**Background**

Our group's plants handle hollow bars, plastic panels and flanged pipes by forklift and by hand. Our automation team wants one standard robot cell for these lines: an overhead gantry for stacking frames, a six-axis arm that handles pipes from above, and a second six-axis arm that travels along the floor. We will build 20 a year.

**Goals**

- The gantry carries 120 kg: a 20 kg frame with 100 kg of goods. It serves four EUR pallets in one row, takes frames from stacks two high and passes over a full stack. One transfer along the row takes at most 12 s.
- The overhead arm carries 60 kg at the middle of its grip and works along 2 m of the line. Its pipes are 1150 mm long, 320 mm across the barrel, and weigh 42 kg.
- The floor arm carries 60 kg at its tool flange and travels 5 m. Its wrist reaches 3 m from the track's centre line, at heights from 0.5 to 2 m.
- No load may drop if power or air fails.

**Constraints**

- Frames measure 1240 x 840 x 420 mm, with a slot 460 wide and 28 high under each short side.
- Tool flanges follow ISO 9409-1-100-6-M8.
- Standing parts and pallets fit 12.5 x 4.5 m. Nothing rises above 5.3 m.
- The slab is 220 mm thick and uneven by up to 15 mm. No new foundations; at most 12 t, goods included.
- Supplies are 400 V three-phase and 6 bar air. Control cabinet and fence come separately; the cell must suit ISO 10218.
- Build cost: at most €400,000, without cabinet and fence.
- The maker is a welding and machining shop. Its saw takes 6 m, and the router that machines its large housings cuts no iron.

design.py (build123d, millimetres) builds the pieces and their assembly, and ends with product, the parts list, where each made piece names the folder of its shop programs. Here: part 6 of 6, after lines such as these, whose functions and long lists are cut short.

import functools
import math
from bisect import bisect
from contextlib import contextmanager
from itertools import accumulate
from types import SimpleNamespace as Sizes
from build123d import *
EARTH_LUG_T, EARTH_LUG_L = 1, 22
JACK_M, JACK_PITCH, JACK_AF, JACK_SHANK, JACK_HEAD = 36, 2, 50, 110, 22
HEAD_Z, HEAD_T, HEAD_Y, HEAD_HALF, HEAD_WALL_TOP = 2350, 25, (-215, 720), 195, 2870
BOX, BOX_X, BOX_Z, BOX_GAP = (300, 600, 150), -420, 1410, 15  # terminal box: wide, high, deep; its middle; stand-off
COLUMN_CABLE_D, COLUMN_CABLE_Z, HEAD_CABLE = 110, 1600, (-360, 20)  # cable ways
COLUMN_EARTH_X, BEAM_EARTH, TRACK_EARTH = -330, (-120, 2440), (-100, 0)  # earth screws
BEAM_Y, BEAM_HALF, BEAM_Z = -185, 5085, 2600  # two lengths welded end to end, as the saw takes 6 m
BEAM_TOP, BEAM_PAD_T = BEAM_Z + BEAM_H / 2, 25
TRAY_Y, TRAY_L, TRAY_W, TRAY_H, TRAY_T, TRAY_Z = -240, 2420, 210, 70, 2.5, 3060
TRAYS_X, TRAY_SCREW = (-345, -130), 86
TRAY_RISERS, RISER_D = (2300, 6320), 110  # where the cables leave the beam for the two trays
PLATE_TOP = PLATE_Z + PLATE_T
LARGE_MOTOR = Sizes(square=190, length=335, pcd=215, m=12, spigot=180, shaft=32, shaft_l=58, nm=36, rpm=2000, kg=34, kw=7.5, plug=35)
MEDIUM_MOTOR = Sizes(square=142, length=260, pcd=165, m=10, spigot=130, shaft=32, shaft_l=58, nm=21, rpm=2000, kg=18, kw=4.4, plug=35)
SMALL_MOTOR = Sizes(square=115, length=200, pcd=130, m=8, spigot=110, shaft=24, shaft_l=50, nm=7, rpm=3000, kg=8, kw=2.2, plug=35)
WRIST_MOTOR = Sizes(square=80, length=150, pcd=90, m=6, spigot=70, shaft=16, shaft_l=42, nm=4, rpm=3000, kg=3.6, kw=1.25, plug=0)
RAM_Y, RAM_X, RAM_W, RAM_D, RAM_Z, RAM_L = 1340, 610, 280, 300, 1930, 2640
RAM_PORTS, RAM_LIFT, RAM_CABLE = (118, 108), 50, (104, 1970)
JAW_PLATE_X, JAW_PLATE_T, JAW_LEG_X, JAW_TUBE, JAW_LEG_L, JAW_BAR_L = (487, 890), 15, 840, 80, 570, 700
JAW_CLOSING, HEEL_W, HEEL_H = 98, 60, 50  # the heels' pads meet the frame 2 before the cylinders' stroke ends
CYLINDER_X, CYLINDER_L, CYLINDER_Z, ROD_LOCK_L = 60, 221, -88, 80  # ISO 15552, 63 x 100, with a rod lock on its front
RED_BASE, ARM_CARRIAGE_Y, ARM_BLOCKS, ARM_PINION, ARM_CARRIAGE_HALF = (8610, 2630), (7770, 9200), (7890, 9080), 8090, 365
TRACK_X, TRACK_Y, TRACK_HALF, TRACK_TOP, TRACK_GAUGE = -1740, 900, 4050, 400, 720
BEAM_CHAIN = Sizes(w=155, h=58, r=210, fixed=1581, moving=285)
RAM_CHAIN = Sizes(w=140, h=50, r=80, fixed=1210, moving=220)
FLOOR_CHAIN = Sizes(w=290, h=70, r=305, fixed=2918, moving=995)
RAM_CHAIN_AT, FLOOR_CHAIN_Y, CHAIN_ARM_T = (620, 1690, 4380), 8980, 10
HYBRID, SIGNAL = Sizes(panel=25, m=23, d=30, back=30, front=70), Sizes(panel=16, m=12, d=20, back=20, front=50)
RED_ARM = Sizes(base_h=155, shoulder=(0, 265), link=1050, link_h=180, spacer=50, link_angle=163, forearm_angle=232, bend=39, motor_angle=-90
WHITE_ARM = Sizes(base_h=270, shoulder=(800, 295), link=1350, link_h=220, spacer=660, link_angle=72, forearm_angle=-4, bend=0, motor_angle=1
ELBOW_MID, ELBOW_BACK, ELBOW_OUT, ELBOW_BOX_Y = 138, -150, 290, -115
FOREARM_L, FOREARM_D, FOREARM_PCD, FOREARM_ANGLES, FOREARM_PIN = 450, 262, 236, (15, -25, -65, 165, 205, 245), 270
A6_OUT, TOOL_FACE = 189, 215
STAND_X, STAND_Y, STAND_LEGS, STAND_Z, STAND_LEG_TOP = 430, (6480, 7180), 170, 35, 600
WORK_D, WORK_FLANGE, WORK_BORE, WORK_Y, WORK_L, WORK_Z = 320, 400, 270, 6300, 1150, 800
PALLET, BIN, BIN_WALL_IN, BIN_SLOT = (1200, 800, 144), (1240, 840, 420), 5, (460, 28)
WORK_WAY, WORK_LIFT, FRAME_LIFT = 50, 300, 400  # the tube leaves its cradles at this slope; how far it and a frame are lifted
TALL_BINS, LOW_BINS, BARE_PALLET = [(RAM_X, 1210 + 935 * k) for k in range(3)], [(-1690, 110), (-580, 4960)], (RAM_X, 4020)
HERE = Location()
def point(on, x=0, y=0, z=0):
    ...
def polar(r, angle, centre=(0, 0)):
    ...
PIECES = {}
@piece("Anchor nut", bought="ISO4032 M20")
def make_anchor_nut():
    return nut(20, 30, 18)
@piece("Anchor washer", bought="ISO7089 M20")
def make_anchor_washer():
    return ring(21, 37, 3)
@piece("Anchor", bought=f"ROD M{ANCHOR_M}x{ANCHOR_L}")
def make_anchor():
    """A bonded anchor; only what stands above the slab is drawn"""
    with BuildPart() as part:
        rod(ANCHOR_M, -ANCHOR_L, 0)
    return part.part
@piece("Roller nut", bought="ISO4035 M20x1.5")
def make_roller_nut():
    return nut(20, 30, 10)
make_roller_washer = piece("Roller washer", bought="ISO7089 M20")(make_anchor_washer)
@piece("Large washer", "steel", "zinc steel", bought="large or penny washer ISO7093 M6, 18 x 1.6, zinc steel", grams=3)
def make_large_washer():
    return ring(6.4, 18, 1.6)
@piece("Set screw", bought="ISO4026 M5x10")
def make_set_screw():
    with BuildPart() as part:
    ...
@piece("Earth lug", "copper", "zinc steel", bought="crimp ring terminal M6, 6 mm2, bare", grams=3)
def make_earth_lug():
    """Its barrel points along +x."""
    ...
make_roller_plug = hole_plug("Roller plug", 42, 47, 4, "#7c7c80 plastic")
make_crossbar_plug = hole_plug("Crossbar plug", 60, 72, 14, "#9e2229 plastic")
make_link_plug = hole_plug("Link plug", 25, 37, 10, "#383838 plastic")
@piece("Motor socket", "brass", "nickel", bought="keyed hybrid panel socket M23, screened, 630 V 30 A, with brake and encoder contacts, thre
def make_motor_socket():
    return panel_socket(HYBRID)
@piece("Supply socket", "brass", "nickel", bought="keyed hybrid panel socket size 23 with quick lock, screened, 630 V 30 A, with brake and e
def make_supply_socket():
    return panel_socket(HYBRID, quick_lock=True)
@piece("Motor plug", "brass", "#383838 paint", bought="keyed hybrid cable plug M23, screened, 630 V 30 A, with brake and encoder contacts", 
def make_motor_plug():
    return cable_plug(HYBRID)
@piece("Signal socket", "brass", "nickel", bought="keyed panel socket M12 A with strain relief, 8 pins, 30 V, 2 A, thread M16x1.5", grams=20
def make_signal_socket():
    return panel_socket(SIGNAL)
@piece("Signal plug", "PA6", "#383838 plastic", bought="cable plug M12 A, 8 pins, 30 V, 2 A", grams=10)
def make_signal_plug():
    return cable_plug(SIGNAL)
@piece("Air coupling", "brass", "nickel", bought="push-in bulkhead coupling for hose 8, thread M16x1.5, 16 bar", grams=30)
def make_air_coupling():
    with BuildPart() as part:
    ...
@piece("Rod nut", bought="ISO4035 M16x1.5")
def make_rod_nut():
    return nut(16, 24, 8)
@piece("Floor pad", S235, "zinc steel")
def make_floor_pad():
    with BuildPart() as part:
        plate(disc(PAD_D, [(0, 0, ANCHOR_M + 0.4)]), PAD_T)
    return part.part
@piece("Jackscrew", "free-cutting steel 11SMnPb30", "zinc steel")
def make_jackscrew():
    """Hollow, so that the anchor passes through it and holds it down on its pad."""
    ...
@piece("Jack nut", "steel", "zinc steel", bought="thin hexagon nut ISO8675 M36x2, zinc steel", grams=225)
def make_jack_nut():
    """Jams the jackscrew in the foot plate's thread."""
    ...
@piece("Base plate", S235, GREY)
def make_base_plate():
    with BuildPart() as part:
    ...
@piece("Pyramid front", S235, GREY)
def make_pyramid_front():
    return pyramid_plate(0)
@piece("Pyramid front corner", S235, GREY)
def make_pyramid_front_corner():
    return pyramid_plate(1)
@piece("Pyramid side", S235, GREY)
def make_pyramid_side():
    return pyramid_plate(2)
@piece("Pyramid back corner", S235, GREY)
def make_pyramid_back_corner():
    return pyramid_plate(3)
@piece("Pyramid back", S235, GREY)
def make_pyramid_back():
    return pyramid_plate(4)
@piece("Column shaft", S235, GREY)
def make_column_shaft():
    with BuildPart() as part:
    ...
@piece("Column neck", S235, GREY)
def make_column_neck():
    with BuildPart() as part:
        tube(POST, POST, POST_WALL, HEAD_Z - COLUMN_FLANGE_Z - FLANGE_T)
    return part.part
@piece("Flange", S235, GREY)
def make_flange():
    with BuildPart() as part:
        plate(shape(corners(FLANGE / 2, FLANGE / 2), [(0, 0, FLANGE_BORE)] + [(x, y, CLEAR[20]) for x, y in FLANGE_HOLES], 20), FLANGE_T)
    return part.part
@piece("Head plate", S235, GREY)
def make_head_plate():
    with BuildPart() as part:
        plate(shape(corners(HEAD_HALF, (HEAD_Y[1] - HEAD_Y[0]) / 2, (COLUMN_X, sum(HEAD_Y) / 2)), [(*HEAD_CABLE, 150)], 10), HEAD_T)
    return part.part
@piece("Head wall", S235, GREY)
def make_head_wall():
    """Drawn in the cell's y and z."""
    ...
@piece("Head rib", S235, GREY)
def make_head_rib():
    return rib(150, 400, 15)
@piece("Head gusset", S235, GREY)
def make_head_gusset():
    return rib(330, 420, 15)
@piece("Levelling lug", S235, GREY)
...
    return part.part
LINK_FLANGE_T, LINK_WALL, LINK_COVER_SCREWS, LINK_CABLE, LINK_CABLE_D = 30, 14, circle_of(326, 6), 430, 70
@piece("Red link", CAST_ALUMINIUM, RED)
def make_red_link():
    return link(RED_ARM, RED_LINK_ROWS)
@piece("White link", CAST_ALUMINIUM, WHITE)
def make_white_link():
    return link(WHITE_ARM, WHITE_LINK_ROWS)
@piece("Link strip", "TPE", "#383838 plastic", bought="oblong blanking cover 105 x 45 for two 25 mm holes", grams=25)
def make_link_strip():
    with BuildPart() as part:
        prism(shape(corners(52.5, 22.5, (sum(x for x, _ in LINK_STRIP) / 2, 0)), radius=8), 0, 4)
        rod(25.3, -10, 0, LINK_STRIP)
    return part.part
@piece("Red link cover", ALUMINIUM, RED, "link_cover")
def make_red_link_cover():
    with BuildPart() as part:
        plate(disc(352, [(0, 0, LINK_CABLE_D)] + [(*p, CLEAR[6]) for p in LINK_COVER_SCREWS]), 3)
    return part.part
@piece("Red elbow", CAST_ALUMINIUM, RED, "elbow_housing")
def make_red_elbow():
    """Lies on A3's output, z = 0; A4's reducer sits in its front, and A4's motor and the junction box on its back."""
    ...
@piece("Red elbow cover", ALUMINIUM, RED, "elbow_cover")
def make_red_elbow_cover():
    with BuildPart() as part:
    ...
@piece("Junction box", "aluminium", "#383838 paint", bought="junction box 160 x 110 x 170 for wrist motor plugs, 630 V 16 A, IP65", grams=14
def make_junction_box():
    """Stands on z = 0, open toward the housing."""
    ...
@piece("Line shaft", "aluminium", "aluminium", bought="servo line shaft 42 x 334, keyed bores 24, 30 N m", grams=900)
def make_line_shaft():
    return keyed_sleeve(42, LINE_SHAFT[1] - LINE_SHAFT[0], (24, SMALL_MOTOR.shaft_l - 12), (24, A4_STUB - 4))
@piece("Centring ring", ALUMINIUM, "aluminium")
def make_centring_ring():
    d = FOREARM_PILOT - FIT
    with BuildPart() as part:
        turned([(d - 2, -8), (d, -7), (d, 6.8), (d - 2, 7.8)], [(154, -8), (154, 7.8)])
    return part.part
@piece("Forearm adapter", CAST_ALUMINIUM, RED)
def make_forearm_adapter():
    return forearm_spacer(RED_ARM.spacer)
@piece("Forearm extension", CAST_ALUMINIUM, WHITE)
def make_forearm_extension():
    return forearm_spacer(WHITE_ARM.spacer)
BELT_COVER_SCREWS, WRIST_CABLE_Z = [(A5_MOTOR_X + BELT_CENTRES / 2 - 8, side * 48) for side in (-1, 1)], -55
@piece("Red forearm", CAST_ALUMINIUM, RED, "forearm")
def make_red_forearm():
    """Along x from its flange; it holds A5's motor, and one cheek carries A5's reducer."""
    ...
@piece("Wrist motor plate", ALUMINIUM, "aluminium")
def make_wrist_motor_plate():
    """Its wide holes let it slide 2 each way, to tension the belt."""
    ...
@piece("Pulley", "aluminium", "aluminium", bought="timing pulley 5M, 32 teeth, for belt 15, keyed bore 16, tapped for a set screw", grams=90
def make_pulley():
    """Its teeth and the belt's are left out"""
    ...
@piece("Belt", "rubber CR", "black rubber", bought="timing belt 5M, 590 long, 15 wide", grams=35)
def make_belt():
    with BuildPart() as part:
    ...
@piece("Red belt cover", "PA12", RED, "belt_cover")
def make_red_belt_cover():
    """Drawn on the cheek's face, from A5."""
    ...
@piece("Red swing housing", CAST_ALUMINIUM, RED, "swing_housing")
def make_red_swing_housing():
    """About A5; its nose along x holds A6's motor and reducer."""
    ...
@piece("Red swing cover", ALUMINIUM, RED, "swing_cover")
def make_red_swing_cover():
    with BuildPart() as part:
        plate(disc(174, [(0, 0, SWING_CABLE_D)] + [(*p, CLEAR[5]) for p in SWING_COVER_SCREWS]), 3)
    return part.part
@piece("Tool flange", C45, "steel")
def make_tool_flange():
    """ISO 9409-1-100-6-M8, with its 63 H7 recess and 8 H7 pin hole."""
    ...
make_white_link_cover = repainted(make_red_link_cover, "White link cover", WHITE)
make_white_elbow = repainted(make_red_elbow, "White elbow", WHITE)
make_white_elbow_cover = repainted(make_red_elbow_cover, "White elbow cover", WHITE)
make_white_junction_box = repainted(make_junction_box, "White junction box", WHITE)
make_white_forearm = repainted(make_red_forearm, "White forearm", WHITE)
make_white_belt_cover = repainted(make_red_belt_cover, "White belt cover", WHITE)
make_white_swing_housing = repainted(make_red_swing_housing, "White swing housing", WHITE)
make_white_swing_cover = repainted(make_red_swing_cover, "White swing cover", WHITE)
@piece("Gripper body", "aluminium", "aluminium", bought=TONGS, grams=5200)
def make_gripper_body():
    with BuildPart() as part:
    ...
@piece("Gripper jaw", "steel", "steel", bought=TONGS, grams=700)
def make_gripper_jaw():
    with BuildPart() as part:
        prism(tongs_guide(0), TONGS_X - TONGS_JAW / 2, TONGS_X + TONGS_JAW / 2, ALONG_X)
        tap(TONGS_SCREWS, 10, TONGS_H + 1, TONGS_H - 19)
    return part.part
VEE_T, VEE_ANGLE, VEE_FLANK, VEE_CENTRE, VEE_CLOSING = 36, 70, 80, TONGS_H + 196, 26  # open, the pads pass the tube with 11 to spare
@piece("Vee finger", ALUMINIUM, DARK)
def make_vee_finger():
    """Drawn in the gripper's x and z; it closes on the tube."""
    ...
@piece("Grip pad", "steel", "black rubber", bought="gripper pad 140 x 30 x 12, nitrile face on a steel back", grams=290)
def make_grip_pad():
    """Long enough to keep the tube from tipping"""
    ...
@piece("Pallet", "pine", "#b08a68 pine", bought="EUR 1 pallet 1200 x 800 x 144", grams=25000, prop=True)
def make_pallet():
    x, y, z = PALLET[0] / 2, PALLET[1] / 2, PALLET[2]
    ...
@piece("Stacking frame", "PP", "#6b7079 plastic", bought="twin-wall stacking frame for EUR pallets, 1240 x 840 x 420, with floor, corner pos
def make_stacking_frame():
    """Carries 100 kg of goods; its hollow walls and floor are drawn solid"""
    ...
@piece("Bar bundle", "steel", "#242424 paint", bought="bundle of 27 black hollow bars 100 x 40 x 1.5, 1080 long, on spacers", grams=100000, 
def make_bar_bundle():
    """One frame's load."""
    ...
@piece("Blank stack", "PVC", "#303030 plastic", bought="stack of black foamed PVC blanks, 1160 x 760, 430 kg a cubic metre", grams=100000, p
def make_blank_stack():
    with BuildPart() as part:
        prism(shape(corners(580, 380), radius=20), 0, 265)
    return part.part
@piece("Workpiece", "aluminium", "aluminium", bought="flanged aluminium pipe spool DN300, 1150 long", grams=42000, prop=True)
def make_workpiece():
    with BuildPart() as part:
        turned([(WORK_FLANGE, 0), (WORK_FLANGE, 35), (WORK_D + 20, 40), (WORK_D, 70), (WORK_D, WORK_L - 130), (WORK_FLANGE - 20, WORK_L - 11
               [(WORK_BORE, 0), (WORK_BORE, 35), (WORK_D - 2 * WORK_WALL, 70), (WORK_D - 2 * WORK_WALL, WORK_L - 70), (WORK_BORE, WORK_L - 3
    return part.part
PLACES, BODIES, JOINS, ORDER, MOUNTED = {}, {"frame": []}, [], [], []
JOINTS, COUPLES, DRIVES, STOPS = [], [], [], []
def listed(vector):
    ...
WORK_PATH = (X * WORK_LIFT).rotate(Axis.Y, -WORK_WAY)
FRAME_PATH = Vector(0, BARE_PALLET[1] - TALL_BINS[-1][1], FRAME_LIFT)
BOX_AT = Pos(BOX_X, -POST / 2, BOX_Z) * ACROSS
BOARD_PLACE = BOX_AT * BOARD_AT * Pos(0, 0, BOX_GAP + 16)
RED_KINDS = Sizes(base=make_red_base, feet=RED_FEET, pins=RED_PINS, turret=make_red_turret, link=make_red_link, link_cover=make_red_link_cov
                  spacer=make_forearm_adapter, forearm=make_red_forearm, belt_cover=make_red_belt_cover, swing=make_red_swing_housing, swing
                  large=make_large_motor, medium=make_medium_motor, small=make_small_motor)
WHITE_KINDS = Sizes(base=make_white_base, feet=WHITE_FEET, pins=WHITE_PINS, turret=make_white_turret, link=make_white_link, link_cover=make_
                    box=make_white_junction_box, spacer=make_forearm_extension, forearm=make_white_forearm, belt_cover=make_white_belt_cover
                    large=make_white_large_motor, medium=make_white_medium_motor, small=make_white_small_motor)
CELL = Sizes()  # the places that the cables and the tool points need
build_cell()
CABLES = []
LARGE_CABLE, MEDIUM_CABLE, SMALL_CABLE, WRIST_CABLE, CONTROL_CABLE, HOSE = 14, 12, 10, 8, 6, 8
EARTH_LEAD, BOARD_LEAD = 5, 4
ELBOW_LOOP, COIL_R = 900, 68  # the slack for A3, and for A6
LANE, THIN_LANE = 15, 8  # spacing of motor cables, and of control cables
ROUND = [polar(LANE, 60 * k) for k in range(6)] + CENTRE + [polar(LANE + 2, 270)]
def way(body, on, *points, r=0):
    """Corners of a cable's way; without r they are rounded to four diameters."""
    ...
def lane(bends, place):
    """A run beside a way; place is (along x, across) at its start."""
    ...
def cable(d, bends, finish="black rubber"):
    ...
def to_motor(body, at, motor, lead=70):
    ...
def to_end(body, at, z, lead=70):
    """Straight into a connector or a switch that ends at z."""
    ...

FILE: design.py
def oil_line(body, pump, felt, *points):
    cable(4, way(body, pump, *points) + way(body, felt, (0, 0, 30), (0, 0, 6)), "clear plastic")


def round_bow(chain, at, body, bow=90):
    """Four corners that lead round a chain's bow."""
    turn = (bow + 90) / 4
    return way(body, at, *[(*polar(chain.r / math.cos(math.radians(turn / 2)), turn * (k + 0.5) - 90), 0) for k in range(4)], r=chain.r)


def arm_ways(arm, entry):
    """For each motor, and for the tool's air and valve: the line's diameter, and its way from the carriage."""
    turret, lower, elbow, forearm, swing, flange = arm.links
    sizes, (a1, a2, a3, a4, a5, a6) = arm.arm, arm.motors
    if sizes is RED_ARM:
        rise = entry + way(arm.carriage, arm.turret, (0, 0, -80)) + way(turret, arm.turret, (0, -22, -5), (0, -36, 90))
        first = way(turret, arm.turret, (-51, -36, 365))
        second = way(turret, arm.turret, (70, -48, 200), (215, -60, 130), (215, 30, 66), (215, 230, 66), (250, 420, 150), (170, 830, 265))
        onward = way(turret, arm.turret, (150, -42, 150), (160, -60, 268), (0, -60, 268))
    else:
        rise = entry + way(turret, arm.turret, (0, 0, 150))
        first = way(turret, arm.turret, (0, 20, 365))
        second = way(turret, arm.turret, (200, 40, 270), (672, 70, 295), (672, 430, 295))
        onward = way(turret, arm.turret, (0, 0, 530), (150, -300, 540), (450, -500, 420), (800, -500, 295))
    hole, mid = sizes.link - LINK_CABLE, sizes.link_h / 2 + 12
    along = rise + onward + way(lower, arm.link, (0, 0, mid), (hole, 0, mid))
    third = way(lower, arm.link, (hole, 0, sizes.link_h + 280))
    # A loop between link and elbow housing gives A3 its slack.
    out, back = point(arm.link, hole, 0, -150), point(arm.elbow, -430, ELBOW_BOX_Y, ELBOW_MID)
    middle, bow = (out + back) / 2, math.sqrt(ELBOW_LOOP ** 2 - (out - back).length ** 2) / 2
    loop = along + way(lower, HERE, out, middle + (middle - point(arm.elbow, 0, 0, ELBOW_MID)).normalized() * bow, r=90)
    wrist = way(elbow, arm.elbow * Pos(0, 0, ELBOW_MID), (-430, ELBOW_BOX_Y, 0), (-40, ELBOW_BOX_Y, 0), (120, 0, 0)) + way(forearm, arm.forearm, (60, 0, 0), (150, 0, WRIST_CABLE_Z))
    to_wrist = lambda k: lane(loop, ROUND[4 + k])[:-1] + lane(loop + wrist, polar(7, 90 * k - 90))[len(loop) - 1:]
    front = lambda y, z: way(forearm, arm.forearm, (336, y, WRIST_CABLE_Z), (336, y, z))

    def to_tool(k):
        """Crosses A5 on its axis, and lies round the gripper's neck in three loose turns, which A6 winds up or opens."""
        out, r = THIN_LANE * k, COIL_R + THIN_LANE * k
        coil = way(flange, arm.face, *[(*polar(r / math.cos(math.radians(30)), 60 * n - 60), 22 + 1.4 * n) for n in range(17)], r=r)
        return (way(swing, arm.swing, (0, 0, -170 - out), (A6_OUT, -30, -140 - out)) + coil
                + way(flange, arm.face, (-75 - out, -90 - out, 45), (2 * out, -100 - out, 75), (2 * out, -34, 75)))

    return [(MEDIUM_CABLE, lane(rise, ROUND[0]) + first + to_motor(turret, a1, MEDIUM_MOTOR)),
            (LARGE_CABLE, lane(rise, ROUND[1]) + second + to_motor(turret, a2, LARGE_MOTOR)),
            (MEDIUM_CABLE, lane(along + third, ROUND[2]) + to_motor(lower, a3, MEDIUM_MOTOR)),
            (SMALL_CABLE, lane(loop, ROUND[3]) + to_motor(elbow, a4, SMALL_MOTOR, 110)),
            (WRIST_CABLE, to_wrist(0) + to_motor(forearm, a5, WRIST_MOTOR, 45)),
            (WRIST_CABLE, to_wrist(1) + front(5, -140) + way(swing, arm.swing, (0, 0, -140), (0, 0, -58), (-64, 0, -36)) + to_motor(swing, a6, WRIST_MOTOR, 38)),
            (HOSE, to_wrist(2) + front(-3, -170) + to_tool(0)),
            (CONTROL_CABLE, to_wrist(3) + front(-10, -178) + to_tool(1))]


RAIL_FRONT, RAIL_DECK = 55, 14
# From the box up the column into the beam, and down the column and along the floor to the track.
INTO_BEAM = (way("frame", BOX_AT, (0, COLUMN_CABLE_Z - BOX_Z, 100))
             + way("frame", HERE, (BOX_X, HEAD_CABLE[1], COLUMN_CABLE_Z), (*HEAD_CABLE, HEAD_Z - 200), (*HEAD_CABLE, BEAM_Z), (0, HEAD_CABLE[1], BEAM_Z), (0, 600, BEAM_Z)))
TO_TRACK = (way("frame", BOX_AT, (0, BOX_Z - COLUMN_CABLE_Z, 100))
            + way("frame", HERE, (BOX_X, 0, 2 * BOX_Z - COLUMN_CABLE_Z), (BOX_X, 0, 900), (-250, 0, 28), (-250, 640, 28), (TRACK_X, 640, 28), (TRACK_X, 820, 28)))
TRAY_LEVEL = CHAIN_FLOOR + BEAM_CHAIN.h / 2


def leave_box(start, side, place):
    """From a start in the box, upward (1) or downward (-1), in a lane of its own."""
    run = lane(INTO_BEAM if side > 0 else TO_TRACK, place)
    run[0].at = Vector(run[0].at.X, start[-1].at.Y, run[0].at.Z)
    return start + run


def from_shelf(k):
    side, air = SHELF_WAYS[k][2], k >= SHELF_MOTORS
    start = to_end("frame", CELL.box_sockets[k], -(SIGNAL if air else HYBRID).back, 30)[::-1]
    return leave_box(start, side, ((k // 3 % 3 - 2 + air) * LANE, side * (1 - k % 3) * LANE))


def terminal(along, high, deck=1):
    """Out of the terminal rail's front."""
    return way("frame", BOX_AT * TERMINALS_AT * Pos(along, deck * RAIL_DECK, RAIL_FRONT), (0, 0, 0), (0, 0, high))


def from_rail(k, side):
    return leave_box(terminal(side * (55 + 7 * k), 28 + k % 4 * THIN_LANE), side, (27 + k // 4 * THIN_LANE, side * (1.5 - k % 4) * THIN_LANE))


def ribbon(k, wide):
    return (k % wide - (wide - 1) / 2) * LANE, (k // wide - 0.5) * LANE


def over_tray(at, body):
    return round_bow(BEAM_CHAIN, at, body) + way(body, at, (-BEAM_CHAIN.moving - 110, BEAM_CHAIN.r, 0))


def wire_gantry():
    body, x, y, (hole_x, hole_z), (chain_x, chain_y, _) = "ram carriage", TRAYS_X[1], TRAY_RISERS[0], RAM_CABLE, RAM_CHAIN_AT
    trunk = way("frame", HERE, (x + 10, y - 700, BEAM_Z), (x + 10, y, BEAM_Z), (x, y, TRAY_LEVEL)) + over_tray(CELL.gantry_chain, body)
    to_valve = (way(body, HERE, (20, 1050, 3400), (20, chain_y + 5, 3400), (chain_x, chain_y + 5, 3400), (chain_x, chain_y + 5, 3050), (chain_x, chain_y - RAM_CHAIN.r, 3050))
                + round_bow(RAM_CHAIN, CELL.ram_chain, "ram")
                + way("ram", RAM_FOOT, (chain_x - RAM_X, chain_y + RAM_CHAIN.r - RAM_Y, hole_z), (hole_x, 380, hole_z), (hole_x, 20, hole_z), (*CROSSBAR_CABLE, 1500), (*CROSSBAR_CABLE, -85), (0, 22, -85)))
    round_far_end = lambda k: lane(way(body, HERE, (-10, 1050, 3420), (-10, 1875, 3420), (400, 1875, 3420), (400, 1875, 2900)), (THIN_LANE * k, 0))
    lines = [(MEDIUM_CABLE, from_shelf(0), way(body, HERE, (300, 960, 3400)) + to_motor(body, CELL.gantry.motor, MEDIUM_MOTOR, 165)),
             (LARGE_CABLE, from_shelf(1), way(body, HERE, (15, 1200, 3520), (15, 1200, 3805)) + to_motor(body, CELL.lift.motor, LARGE_MOTOR, 50)),
             (CONTROL_CABLE, from_rail(0, 1), round_far_end(1) + way(body, CELL.gantry_oil, (0, 90, 34), (0, 37, 34))),
             (CONTROL_CABLE, from_rail(1, 1), round_far_end(0) + way(body, CELL.gantry.switch, (165, 0, 58)) + to_end(body, CELL.gantry.switch, SWITCH_TOP, 30)),
             (CONTROL_CABLE, from_rail(2, 1), round_far_end(-1) + way(body, HERE, (400, 1883, 2170), (262, 1700, 2170)) + way(body, CELL.lift.switch, (-105, 0, 58))
              + to_end(body, CELL.lift.switch, SWITCH_TOP, 30)),
             (CONTROL_CABLE, from_rail(3, 1), lane(to_valve, (-7, 0))), (HOSE, from_shelf(SHELF_MOTORS), lane(to_valve, (7, 0)))]
    for k, (d, start, tail) in enumerate(lines):
        cable(d, start + lane(trunk, ribbon(k, 4)) + tail)
    for turn in (0, 180):
        at, end = RAM_FOOT * Rot(0, 0, turn), CYLINDER_X + CYLINDER_L
        for port, across in ((CYLINDER_X + 20, -12), (end - 20, 0), (end + ROD_LOCK_L / 2, 12)):  # these open the jaw, close it, and hold its lock open
            cable(HOSE, way("ram", at, (20, across, -110), (20, across, -165), (port, across, -165), (port, across, CYLINDER_Z - 37.5)))
    oil_line(body, CELL.gantry_oil, CELL.gantry.felt, (-37, 0, 14), (-70, 0, 14), (-110, -21, 30))
    oil_line(body, CELL.gantry_oil, CELL.lift.felt, (0, 37, 14), (0, 330, 14), (0, 330, -70))


def wire_overhead_unit():
    body, x, y, ahead = "arm carriage", TRAYS_X[0], TRAY_RISERS[1], ARM_CARRIAGE_Y[0] - 150
    trunk = way("frame", HERE, (0, y - 700, BEAM_Z), (0, y, BEAM_Z), (x, y, BEAM_Z), (x, y, TRAY_LEVEL)) + over_tray(CELL.overhead_chain, body)
    in_chain = lambda k: lane(trunk[::-1], ribbon(k // 2 + k % 2 * 6, 6))[::-1]
    entry = way(body, HERE, (30, 8080, 3190), (120, 8220, 3150)) + way(body, CELL.inlet, (0, 0, 230), (0, 0, -135)) + way(body, RED_BASE_PLACE, (0, 0, 44))
    harness = arm_ways(CELL.red, entry)
    harness.insert(6, (LARGE_CABLE, way(body, HERE, (300, 7900, 3320)) + to_motor(body, CELL.overhead.motor, LARGE_MOTOR, 75)))
    starts = [from_shelf(k) for k in (*range(2, BEAM_MOTORS), SHELF_MOTORS + 1)] + [from_rail(4, 1)]
    ends = [(HYBRID.back, HYBRID.front)] * 7 + [(SIGNAL.back, SIGNAL.back), (SIGNAL.back, SIGNAL.front)]
    for k, (start, socket, (back, front), (d, tail)) in enumerate(zip(starts, CELL.red_sockets, ends, harness)):
        cable(d, start + in_chain(k) + to_end(body, socket, -back))
        cable(d, to_end(body, socket, front)[::-1] + tail)
    down = lambda out, top, z: way(body, HERE, (-300, ahead, top), (out, ahead, top), (out, ahead, z))
    cable(CONTROL_CABLE, from_rail(5, 1) + in_chain(9) + down(394, 3270, 2375) + way(body, CELL.overhead_oil, (-37, 0, 34)))
    cable(CONTROL_CABLE, from_rail(6, 1) + in_chain(10) + down(402, 3278, 2437) + to_end(body, CELL.overhead.switch, SWITCH_TOP, 30))
    oil_line(body, CELL.overhead_oil, CELL.overhead.felt, (-37, 0, 14), (-251, 0, 14), (-251, 150, 30))


def wire_floor_unit():
    body, chain, deck = "floor carriage", FLOOR_CHAIN, Pos(TRACK_X, FLOOR_CHAIN_Y - FLOOR_CHAIN.moving, TRACK_TOP + PLATE_TOP + FLOOR_CHAIN.h / 2)
    level = CHANNEL_Z + TRAY_T + chain.h / 2
    trunk = (way("frame", HERE, (TRACK_X, 1000, level)) + round_bow(chain, CELL.floor_chain, body, FLOOR_CHAIN_BOW)
             + way(body, CELL.floor_chain, (FLOOR_CHAIN_KNEE, FLOOR_CHAIN_END, 0), r=chain.r) + way(body, deck, (0, -65, 0)))
    in_chain = lambda k, *more: lane(trunk + way(body, deck, *more), ribbon(k // 2 + k % 2 * 5, 5))
    inside = WHITE_BASE_PLACE * base_side(WHITE_BASE_SHAPE, WHITE_ARM.base_h, SOCKET_SIDE)
    entry = way(body, inside, (0, 0, -170)) + way(body, WHITE_BASE_PLACE, (0, 0, 90))
    for k, (socket, (d, tail)) in enumerate(zip(CELL.white_sockets, arm_ways(CELL.white, entry))):
        cable(d, from_shelf(BEAM_MOTORS + k) + in_chain(k, (60, -65, 230), (330, -375, 230)) + to_end(body, socket, HYBRID.front, 80))
        cable(d, to_end(body, socket, -HYBRID.back, 40)[::-1] + tail, "#c8c8c4 plastic")
    cable(MEDIUM_CABLE, from_shelf(SHELF_MOTORS - 1) + in_chain(6) + way(body, deck, (460, -75, 60)) + to_motor(body, CELL.track.motor, MEDIUM_MOTOR))
    cable(CONTROL_CABLE, from_rail(0, -1) + in_chain(7) + way(body, CELL.track_oil, (0, 110, 35), (0, 37, 35)))
    cable(CONTROL_CABLE, from_rail(1, -1) + in_chain(8) + to_end(body, CELL.track.switch, SWITCH_TOP, 30))
    oil_line(body, CELL.track_oil, CELL.track.felt, (0, 37, 14), (0, 120, 14), (32, 200, 14), (32, 350, 30))


def wire_board():
    for k, on_board in enumerate([BOARD_INPUT, *BOARD_OUTPUTS, BOARD_SIGNALS]):
        high = 26 + 6 * k
        level = TERMINALS_AT.position.Z + RAIL_FRONT + high - BOX_GAP - 16
        cable(BOARD_LEAD if k else CONTROL_CABLE, terminal(104 - 7 * k, high, -1) + way("frame", BOARD_PLACE, (*on_board, level), (*on_board, BOARD_T)))


def wire_earth():
    x, y = BEAM_EARTH
    leads = [(CELL.box_earth, terminal(-105, 28) + way("frame", BOX_AT, (90, -275, 108), (BOX_EARTH[0], -275, 40))),
             (CELL.door_earth, terminal(-98, 44) + way("frame", BOX_AT, (60, -265, 124), (-55, -265, 135), (-55, -178, 145))),
             (CELL.column_earth, from_rail(2, -1)[:6] + way("frame", HERE, (COLUMN_EARTH_X, 300, 15))),
             (CELL.track_earth, from_rail(3, -1)[:7] + way("frame", HERE, (TRACK_X + MEMBER_X, 700, 28), (TRACK_X + MEMBER_X, 800, 50))),
             (CELL.beam_earth, from_rail(7, 1) + way("frame", HERE, (x, 1600, BEAM_Z + 60), (x, TRAY_RISERS[0] + 28, BEAM_Z + 60), (x, TRAY_RISERS[0] + 28, BEAM_TOP + 22), (x, y - 80, BEAM_TOP + 22)))]
    for at, bends in leads:
        cable(EARTH_LEAD, bends + way("frame", at, (EARTH_LUG_L + 30, 0, 3.2), (EARTH_LUG_L, 0, 3.2)), "#8fae2a plastic")

wire_gantry()
wire_overhead_unit()
wire_floor_unit()
wire_board()
wire_earth()


def copies(name):
    part = PIECES[name]()
    return [place * part for place in PLACES[name]]


def entry(name):
    """A piece's line in the product; a bought unit lists its threads."""
    make = PIECES[name]
    threads = [{"male": f.kind == "stud", "d": f.thread.m, "pitch": f.thread.pitch, "from": listed(f.at), "to": listed(f.at + f.along * f.thread.length)}
               for f in make.features if getattr(f, "thread", None) and ("bought" in make.entry or f.thread.m == JACK_M)]
    return {**make.entry, **({"threads": threads} if threads else {})}


def at_tube(back, lifted=0, tool=235):
    """The red arm's setting with its gripper so far back from the tube, which has gone that share of its path; angles count from straight up."""
    arm, tube = RED_ARM, Vector(STAND_X, 0, WORK_Z) + WORK_PATH * lifted - point(CELL.red.shoulder)
    x, z = polar(back + VEE_CENTRE + TOOL_FACE, 270 - tool, (tube.X, tube.Z))
    reach, outer = math.hypot(x, z), ELBOW_OUT + arm.spacer + FOREARM_L
    corner = lambda a, b, across: math.degrees(math.acos((a * a + b * b - across * across) / (2 * a * b)))
    link = math.degrees(math.atan2(x, z)) % 360 - corner(arm.link, reach, outer)
    forearm = link + 180 - corner(arm.link, outer, reach)
    return {"red A2": round(link - arm.link_angle, 3), "red A3": round(link - forearm - arm.link_angle + arm.forearm_angle, 3), "red A5": round(tool - forearm + arm.bend, 3)}


HOOKED = PALLET[2] + BIN[2] + BIN_SLOT[1] - (RAM_Z + JAW_BAR_Z - JAW_TUBE)  # the lift's setting with its fingers under the top frame
CARRY_STEPS = 12


def carried(share):
    return {"top frame": round(FRAME_PATH.length * share, 2), "gantry": round(TALL_BINS[-1][1] - RAM_Y + FRAME_PATH.Y * share, 2), "lift": round(HOOKED + FRAME_LIFT * share, 2),
            "tube": round(WORK_LIFT * share, 2), **at_tube(0, share), "track": round(-900 - 2400 * share)}


if __name__ == "__main__":
    assembly = Compound(children=[
        *copies("Floor pad"),  # Floor pad
        *copies("Anchor"),  # Anchor
        *copies("Track member"),  # Track member
        *copies("Track end"),  # Track end
        *copies("Tie doubler"),  # Tie doubler
        *copies("Track tie"),  # Track tie
        *copies("Wide end seat"),  # Wide end seat
        *copies("Wide seat"),  # Wide seat
        *copies("Narrow end seat"),  # Narrow end seat
        *copies("Narrow seat"),  # Narrow seat
        *copies("Track foot"),  # Track foot
        *copies("Track gusset"),  # Track gusset
        *copies("Jack nut"),  # Jack nut
        *copies("Jackscrew"),  # Jackscrew
        *copies("Anchor washer"),  # Anchor washer
        *copies("Anchor nut"),  # Anchor nut
        *copies("Earth lug"),  # Earth lug
        *copies("Screw M6x10"),  # Screw M6x10
        *copies("Channel foot"),  # Channel foot
        *copies("First channel"),  # First channel
        *copies("Second channel"),  # Second channel
        *copies("Third channel"),  # Third channel
        *copies("Fourth channel"),  # Fourth channel
        *copies("Rail"),  # Rail
        *copies("Screw M12x30"),  # Screw M12x30
        *copies("Limit flag"),  # Limit flag
        *copies("Screw M12x55"),  # Screw M12x55
        *copies("Rack"),  # Rack
        *copies("Screw M10x45"),  # Screw M10x45
        *copies("Floor carriage"),  # Floor carriage
        *copies("Dark roller block"),  # Dark roller block
        *copies("Roller"),  # Roller
        *copies("Roller washer"),  # Roller washer
        *copies("Roller nut"),  # Roller nut
        *copies("Wiper"),  # Wiper
        *copies("Screw M6x30"),  # Screw M6x30
        *copies("Screw M12x60"),  # Screw M12x60
        *copies("Shear bush"),  # Shear bush
        *copies("Track stop"),  # Track stop
        *copies("Screw M12x100"),  # Screw M12x100
        *copies("Buffer"),  # Buffer
        *copies("Gearbox housing"),  # Gearbox housing
        *copies("Cover ring"),  # Cover ring
        *copies("Front cover"),  # Front cover
        *copies("Output seal"),  # Output seal
        *copies("Pinion shaft"),  # Pinion shaft
        *copies("Pinion bearing cup"),  # Pinion bearing cup
        *copies("Pinion bearing cone"),  # Pinion bearing cone
        *copies("Nose sleeve"),  # Nose sleeve
        *copies("Wheel key"),  # Wheel key
        *copies("Screw M8x25"),  # Screw M8x25
        *copies("Worm wheel"),  # Worm wheel
        *copies("Wheel sleeve"),  # Wheel sleeve
        *copies("Output bearing cup"),  # Output bearing cup
        *copies("Output bearing cone"),  # Output bearing cone
        *copies("Shaft washer"),  # Shaft washer
        *copies("Lock washer"),  # Lock washer
        *copies("Output shim"),  # Output shim
        *copies("Rear cover"),  # Rear cover
        *copies("End plug"),  # End plug
        *copies("Plug ring"),  # Plug ring
        *copies("Oil plug"),  # Oil plug
        *copies("Oil sight glass"),  # Oil sight glass
        *copies("Breather"),  # Breather
        *copies("Worm"),  # Worm
        *copies("Worm bearing outer"),  # Worm bearing outer
        *copies("Worm bearing inner"),  # Worm bearing inner
        *copies("Worm key"),  # Worm key
        *copies("Worm shim"),  # Worm shim
        *copies("Cap ring"),  # Cap ring
        *copies("Worm cap"),  # Worm cap
        *copies("Drive flange"),  # Drive flange
        *copies("Screw M12x45"),  # Screw M12x45
        *copies("Screw M12x70"),  # Screw M12x70
        *copies("Motor neck"),  # Motor neck
        *copies("Worm seal"),  # Worm seal
        *copies("Coupling"),  # Coupling
        *copies("Medium motor plate"),  # Medium motor plate
        *copies("Screw M8x110"),  # Screw M8x110
        *copies("Medium motor"),  # Medium motor
        *copies("Medium rotor"),  # Medium rotor
        *copies("Screw M10x30"),  # Screw M10x30
        *copies("Felt axle"),  # Felt axle
        *copies("Felt pinion"),  # Felt pinion
        *copies("Screw M6x16"),  # Screw M6x16
        *copies("Limit switch"),  # Limit switch
        *copies("Lubricator"),  # Lubricator
        *copies("Floor chain run"),  # Floor chain run
        *copies("Floor chain loop"),  # Floor chain loop
        *copies("Screw M6x12"),  # Screw M6x12
        *copies("Dowel 16x50"),  # Dowel 16x50
        *copies("Diamond dowel 16x50"),  # Diamond dowel 16x50
        *copies("Diamond dowel 16x35"),  # Diamond dowel 16x35
        *copies("Base pad"),  # Base pad
        *copies("White base"),  # White base
        *copies("Washer M20"),  # Washer M20
        *copies("Screw M20x80"),  # Screw M20x80
        *copies("Base cover"),  # Base cover
        *copies("Socket cover"),  # Socket cover
        *copies("Motor socket"),  # Motor socket
        *copies("Motor plug"),  # Motor plug
        *copies("A1 reducer case"),  # A1 reducer case
        *copies("A1 reducer output"),  # A1 reducer output
        *copies("A1 reducer input"),  # A1 reducer input
        *copies("Turret stop"),  # Turret stop
        *copies("Screw M12x80"),  # Screw M12x80
        *copies("Screw M12x65"),  # Screw M12x65
        *copies("White medium motor"),  # White medium motor
        *copies("White turret"),  # White turret
        *copies("Arm buffer"),  # Arm buffer
        *copies("Screw M20x40"),  # Screw M20x40
        *copies("Washer M16"),  # Washer M16
        *copies("Screw M16x70"),  # Screw M16x70
        *copies("Turret cover"),  # Turret cover
        *copies("A2 reducer case"),  # A2 reducer case
        *copies("A2 reducer output"),  # A2 reducer output
        *copies("A2 reducer input"),  # A2 reducer input
        *copies("White large motor"),  # White large motor
        *copies("Large rotor"),  # Large rotor
        *copies("Screw M12x25"),  # Screw M12x25
        *copies("White link"),  # White link
        *copies("Screw M16x65"),  # Screw M16x65
        *copies("White link cover"),  # White link cover
        *copies("Grommet 70x3"),  # Grommet 70x3
        *copies("A3 reducer case"),  # A3 reducer case
        *copies("A3 reducer output"),  # A3 reducer output
        *copies("A3 reducer input"),  # A3 reducer input
        *copies("Screw M10x25"),  # Screw M10x25
        *copies("White elbow"),  # White elbow
        *copies("Screw M16x60"),  # Screw M16x60
        *copies("A4 reducer case"),  # A4 reducer case
        *copies("A4 reducer output"),  # A4 reducer output
        *copies("A4 reducer input"),  # A4 reducer input
        *copies("Diamond dowel 8x20"),  # Diamond dowel 8x20
        *copies("Screw M8x35"),  # Screw M8x35
        *copies("Line shaft"),  # Line shaft
        *copies("White small motor"),  # White small motor
        *copies("Small rotor"),  # Small rotor
        *copies("White junction box"),  # White junction box
        *copies("Grommet 56x4"),  # Grommet 56x4
        *copies("White elbow cover"),  # White elbow cover
        *copies("Forearm extension"),  # Forearm extension
        *copies("Washer M10"),  # Washer M10
        *copies("Centring ring"),  # Centring ring
        *copies("White forearm"),  # White forearm
        *copies("A5 reducer case"),  # A5 reducer case
        *copies("A5 reducer output"),  # A5 reducer output
        *copies("A5 reducer input"),  # A5 reducer input
        *copies("Screw M6x25"),  # Screw M6x25
        *copies("Wrist motor plate"),  # Wrist motor plate
        *copies("Wrist motor"),  # Wrist motor
        *copies("Wrist rotor"),  # Wrist rotor
        *copies("Screw M6x20"),  # Screw M6x20
        *copies("Large washer"),  # Large washer
        *copies("Screw M6x22"),  # Screw M6x22
        *copies("Pulley"),  # Pulley
        *copies("Set screw"),  # Set screw
        *copies("Belt"),  # Belt
        *copies("White belt cover"),  # White belt cover
        *copies("Screw M5x16"),  # Screw M5x16
        *copies("White swing housing"),  # White swing housing
        *copies("Washer M8"),  # Washer M8
        *copies("A6 reducer case"),  # A6 reducer case
        *copies("A6 reducer output"),  # A6 reducer output
        *copies("A6 reducer input"),  # A6 reducer input
        *copies("Diamond dowel 6x16"),  # Diamond dowel 6x16
        *copies("Screw M5x25"),  # Screw M5x25
        *copies("White swing cover"),  # White swing cover
        *copies("Screw M5x12"),  # Screw M5x12
        *copies("Grommet 20x3"),  # Grommet 20x3
        *copies("Tool flange"),  # Tool flange
        *copies("Base plate"),  # Base plate
        *copies("Pyramid front"),  # Pyramid front
        *copies("Pyramid front corner"),  # Pyramid front corner
        *copies("Pyramid side"),  # Pyramid side
        *copies("Pyramid back corner"),  # Pyramid back corner
        *copies("Pyramid back"),  # Pyramid back
        *copies("Column shaft"),  # Column shaft
        *copies("Flange"),  # Flange
        *copies("Column neck"),  # Column neck
        *copies("Head plate"),  # Head plate
        *copies("Head gusset"),  # Head gusset
        *copies("Head wall"),  # Head wall
        *copies("Head rib"),  # Head rib
        *copies("Levelling lug"),  # Levelling lug
        *copies("Screw M20x60"),  # Screw M20x60
        *copies("Portal foot"),  # Portal foot
        *copies("Portal leg"),  # Portal leg
        *copies("Portal top"),  # Portal top
        *copies("Portal post"),  # Portal post
        *copies("Portal saddle"),  # Portal saddle
        *copies("Near beam tube"),  # Near beam tube
        *copies("Backing frame"),  # Backing frame
        *copies("Far beam tube"),  # Far beam tube
        *copies("Beam pad"),  # Beam pad
        *copies("Beam foot"),  # Beam foot
        *copies("Levelling boss"),  # Levelling boss
        *copies("End frame"),  # End frame
        *copies("Screw M20x45"),  # Screw M20x45
        *copies("Screw M20x90"),  # Screw M20x90
        *copies("Levelling sleeve"),  # Levelling sleeve
        *copies("Screw M16x75"),  # Screw M16x75
        *copies("Grommet 100x10"),  # Grommet 100x10
        *copies("Grommet 110x10"),  # Grommet 110x10
        *copies("End cap"),  # End cap
        *copies("Tray bracket"),  # Tray bracket
        *copies("Screw M8x16"),  # Screw M8x16
        *copies("First tray"),  # First tray
        *copies("Second tray"),  # Second tray
        *copies("Third tray"),  # Third tray
        *copies("Fourth tray"),  # Fourth tray
        *copies("Grommet 110x2.5"),  # Grommet 110x2.5
        *copies("Terminal box"),  # Terminal box
        *copies("Screw M8x30"),  # Screw M8x30
        *copies("Grommet 110x27"),  # Grommet 110x27
        *copies("Terminal rail"),  # Terminal rail
        *copies("Socket shelf"),  # Socket shelf
        *copies("Supply socket"),  # Supply socket
        *copies("Air coupling"),  # Air coupling
        *copies("Distribution board"),  # Distribution board
        *copies("Screw M3x8"),  # Screw M3x8
        *copies("Box door"),  # Box door
        *copies("Arm carriage"),  # Arm carriage
        *copies("Roller block"),  # Roller block
        *copies("Carriage cheek"),  # Carriage cheek
        *copies("Ram carriage"),  # Ram carriage
        *copies("Block plate"),  # Block plate
        *copies("Roller plug"),  # Roller plug
        *copies("Roller cover"),  # Roller cover
        *copies("Lock block"),  # Lock block
        *copies("Lock nut"),  # Lock nut
        *copies("Screw M20x180"),  # Screw M20x180
        *copies("Ram"),  # Ram
        *copies("Screw M12x35"),  # Screw M12x35
        *copies("Short rail"),  # Short rail
        *copies("Ram cap"),  # Ram cap
        *copies("Striker"),  # Striker
        *copies("Lift wheel"),  # Lift wheel
        *copies("Lift worm"),  # Lift worm
        *copies("Large motor plate"),  # Large motor plate
        *copies("Large motor"),  # Large motor
        *copies("Crossbar"),  # Crossbar
        *copies("Crossbar plug"),  # Crossbar plug
        *copies("Beam stop"),  # Beam stop
        *copies("Stop shoe"),  # Stop shoe
        *copies("Screw M12x160"),  # Screw M12x160
        *copies("Long chain arm"),  # Long chain arm
        *copies("Screw M10x40"),  # Screw M10x40
        *copies("Signal socket"),  # Signal socket
        *copies("Signal plug"),  # Signal plug
        *copies("Beam chain run"),  # Beam chain run
        *copies("Beam chain loop"),  # Beam chain loop
        *copies("Red base"),  # Red base
        *copies("Screw M20x70"),  # Screw M20x70
        *copies("Grommet 70x16.5"),  # Grommet 70x16.5
        *copies("Red turret"),  # Red turret
        *copies("Barrel ring"),  # Barrel ring
        *copies("Red link"),  # Red link
        *copies("Link strip"),  # Link strip
        *copies("Link plug"),  # Link plug
        *copies("Red link cover"),  # Red link cover
        *copies("Red elbow"),  # Red elbow
        *copies("Small motor"),  # Small motor
        *copies("Junction box"),  # Junction box
        *copies("Red elbow cover"),  # Red elbow cover
        *copies("Forearm adapter"),  # Forearm adapter
        *copies("Red forearm"),  # Red forearm
        *copies("Red belt cover"),  # Red belt cover
        *copies("Red swing housing"),  # Red swing housing
        *copies("Red swing cover"),  # Red swing cover
        *copies("Gripper body"),  # Gripper body
        *copies("Gripper jaw"),  # Gripper jaw
        *copies("Vee finger"),  # Vee finger
        *copies("Grip pad"),  # Grip pad
        *copies("Valve block"),  # Valve block
        *copies("Jaw rail"),  # Jaw rail
        *copies("Jaw slider"),  # Jaw slider
        *copies("Air cylinder"),  # Air cylinder
        *copies("Piston rod"),  # Piston rod
        *copies("Jaw plate"),  # Jaw plate
        *copies("Jaw leg"),  # Jaw leg
        *copies("Jaw lug"),  # Jaw lug
        *copies("Jaw cheek"),  # Jaw cheek
        *copies("Jaw bar"),  # Jaw bar
        *copies("Jaw gusset"),  # Jaw gusset
        *copies("Jaw cap"),  # Jaw cap
        *copies("Jaw finger"),  # Jaw finger
        *copies("Jaw heel"),  # Jaw heel
        *copies("Rod nut"),  # Rod nut
        *copies("Short chain arm"),  # Short chain arm
        *copies("Chain rest"),  # Chain rest
        *copies("Ram chain run"),  # Ram chain run
        *copies("Ram chain loop"),  # Ram chain loop
        *copies("Chain bracket"),  # Chain bracket
        *copies("Screw M8x20"),  # Screw M8x20
        *copies("Stand foot"),  # Stand foot
        *copies("Stand leg"),  # Stand leg
        *copies("Stand top"),  # Stand top
        *copies("Cradle"),  # Cradle
        *copies("Stand rail"),  # Stand rail
        *copies("Horn tie"),  # Horn tie
        *copies("Horn plate"),  # Horn plate
        *copies("Workpiece"),  # Workpiece
        *copies("Pallet"),  # Pallet
        *copies("Stacking frame"),  # Stacking frame
        *copies("Bar bundle"),  # Bar bundle
        *copies("Blank stack"),  # Blank stack
    ])

    product = {
        "name": "Gantry robot cell",
        "yearly": 20,
        "pieces": {name: entry(name) for name in PLACES},
        "bodies": BODIES,
        "joins": JOINS,
        "joints": JOINTS,
        "stops": STOPS,
        "couples": COUPLES,
        "drives": DRIVES,  # the motor's torque through its gearing, less the losses; the cylinders at 6 bar
        "tools": [
            {"on": "Crossbar-1", "at": [RAM_X, RAM_Y, RAM_Z + JAW_BAR_Z - JAW_TUBE], "payload_kg": 120},
            {"on": CELL.red.tool, "at": listed(point(CELL.red.face, z=VEE_CENTRE)), "payload_kg": 60},
            {"on": CELL.white.tool, "at": listed(point(CELL.white.face)), "payload_kg": 60},
        ],
        "cables": CABLES,
        "order": ORDER,
        "stands": False,
        "mounted": MOUNTED,  # the anchors hold the pads down; the pallets and the channel's foot only stand on the slab
        "show": [
            {"move": {"gantry": TALL_BINS[-1][1] - RAM_Y, "red A1": 20, "red A2": -45, "red A4": 60, "red A6": 90, "track": -900, "white A1": -45}, "seconds": 1.3},
            {"move": {"lift": HOOKED - 6, "overhead": -400, "red A1": 0, "red A4": 0, "red A6": 0, **at_tube(420), "white A1": -90, "white A2": -25}, "seconds": 0.9},
            {"move": {"overhead": round(WORK_Y + WORK_L / 2 - point(CELL.red.face).Y), "white A3": 30, "white A5": 50}, "seconds": 0.9},
            {"move": {**at_tube(150), "white A4": 60}, "seconds": 0.4},
            {"move": {**at_tube(0), "white A6": 75}, "seconds": 0.4},
            {"move": {"near jaw": JAW_CLOSING, "far jaw": JAW_CLOSING, "red finger 1": VEE_CLOSING - 0.2, "red finger 2": VEE_CLOSING - 0.2, "white A2": 0, "white A3": 0}, "seconds": 0.7},
            *[{"move": carried(k / CARRY_STEPS), "seconds": 0.13, "steady": True} for k in range(CARRY_STEPS + 1)],
        ],
        "spec": {"grams": 10400000, "volts": 400},
    }
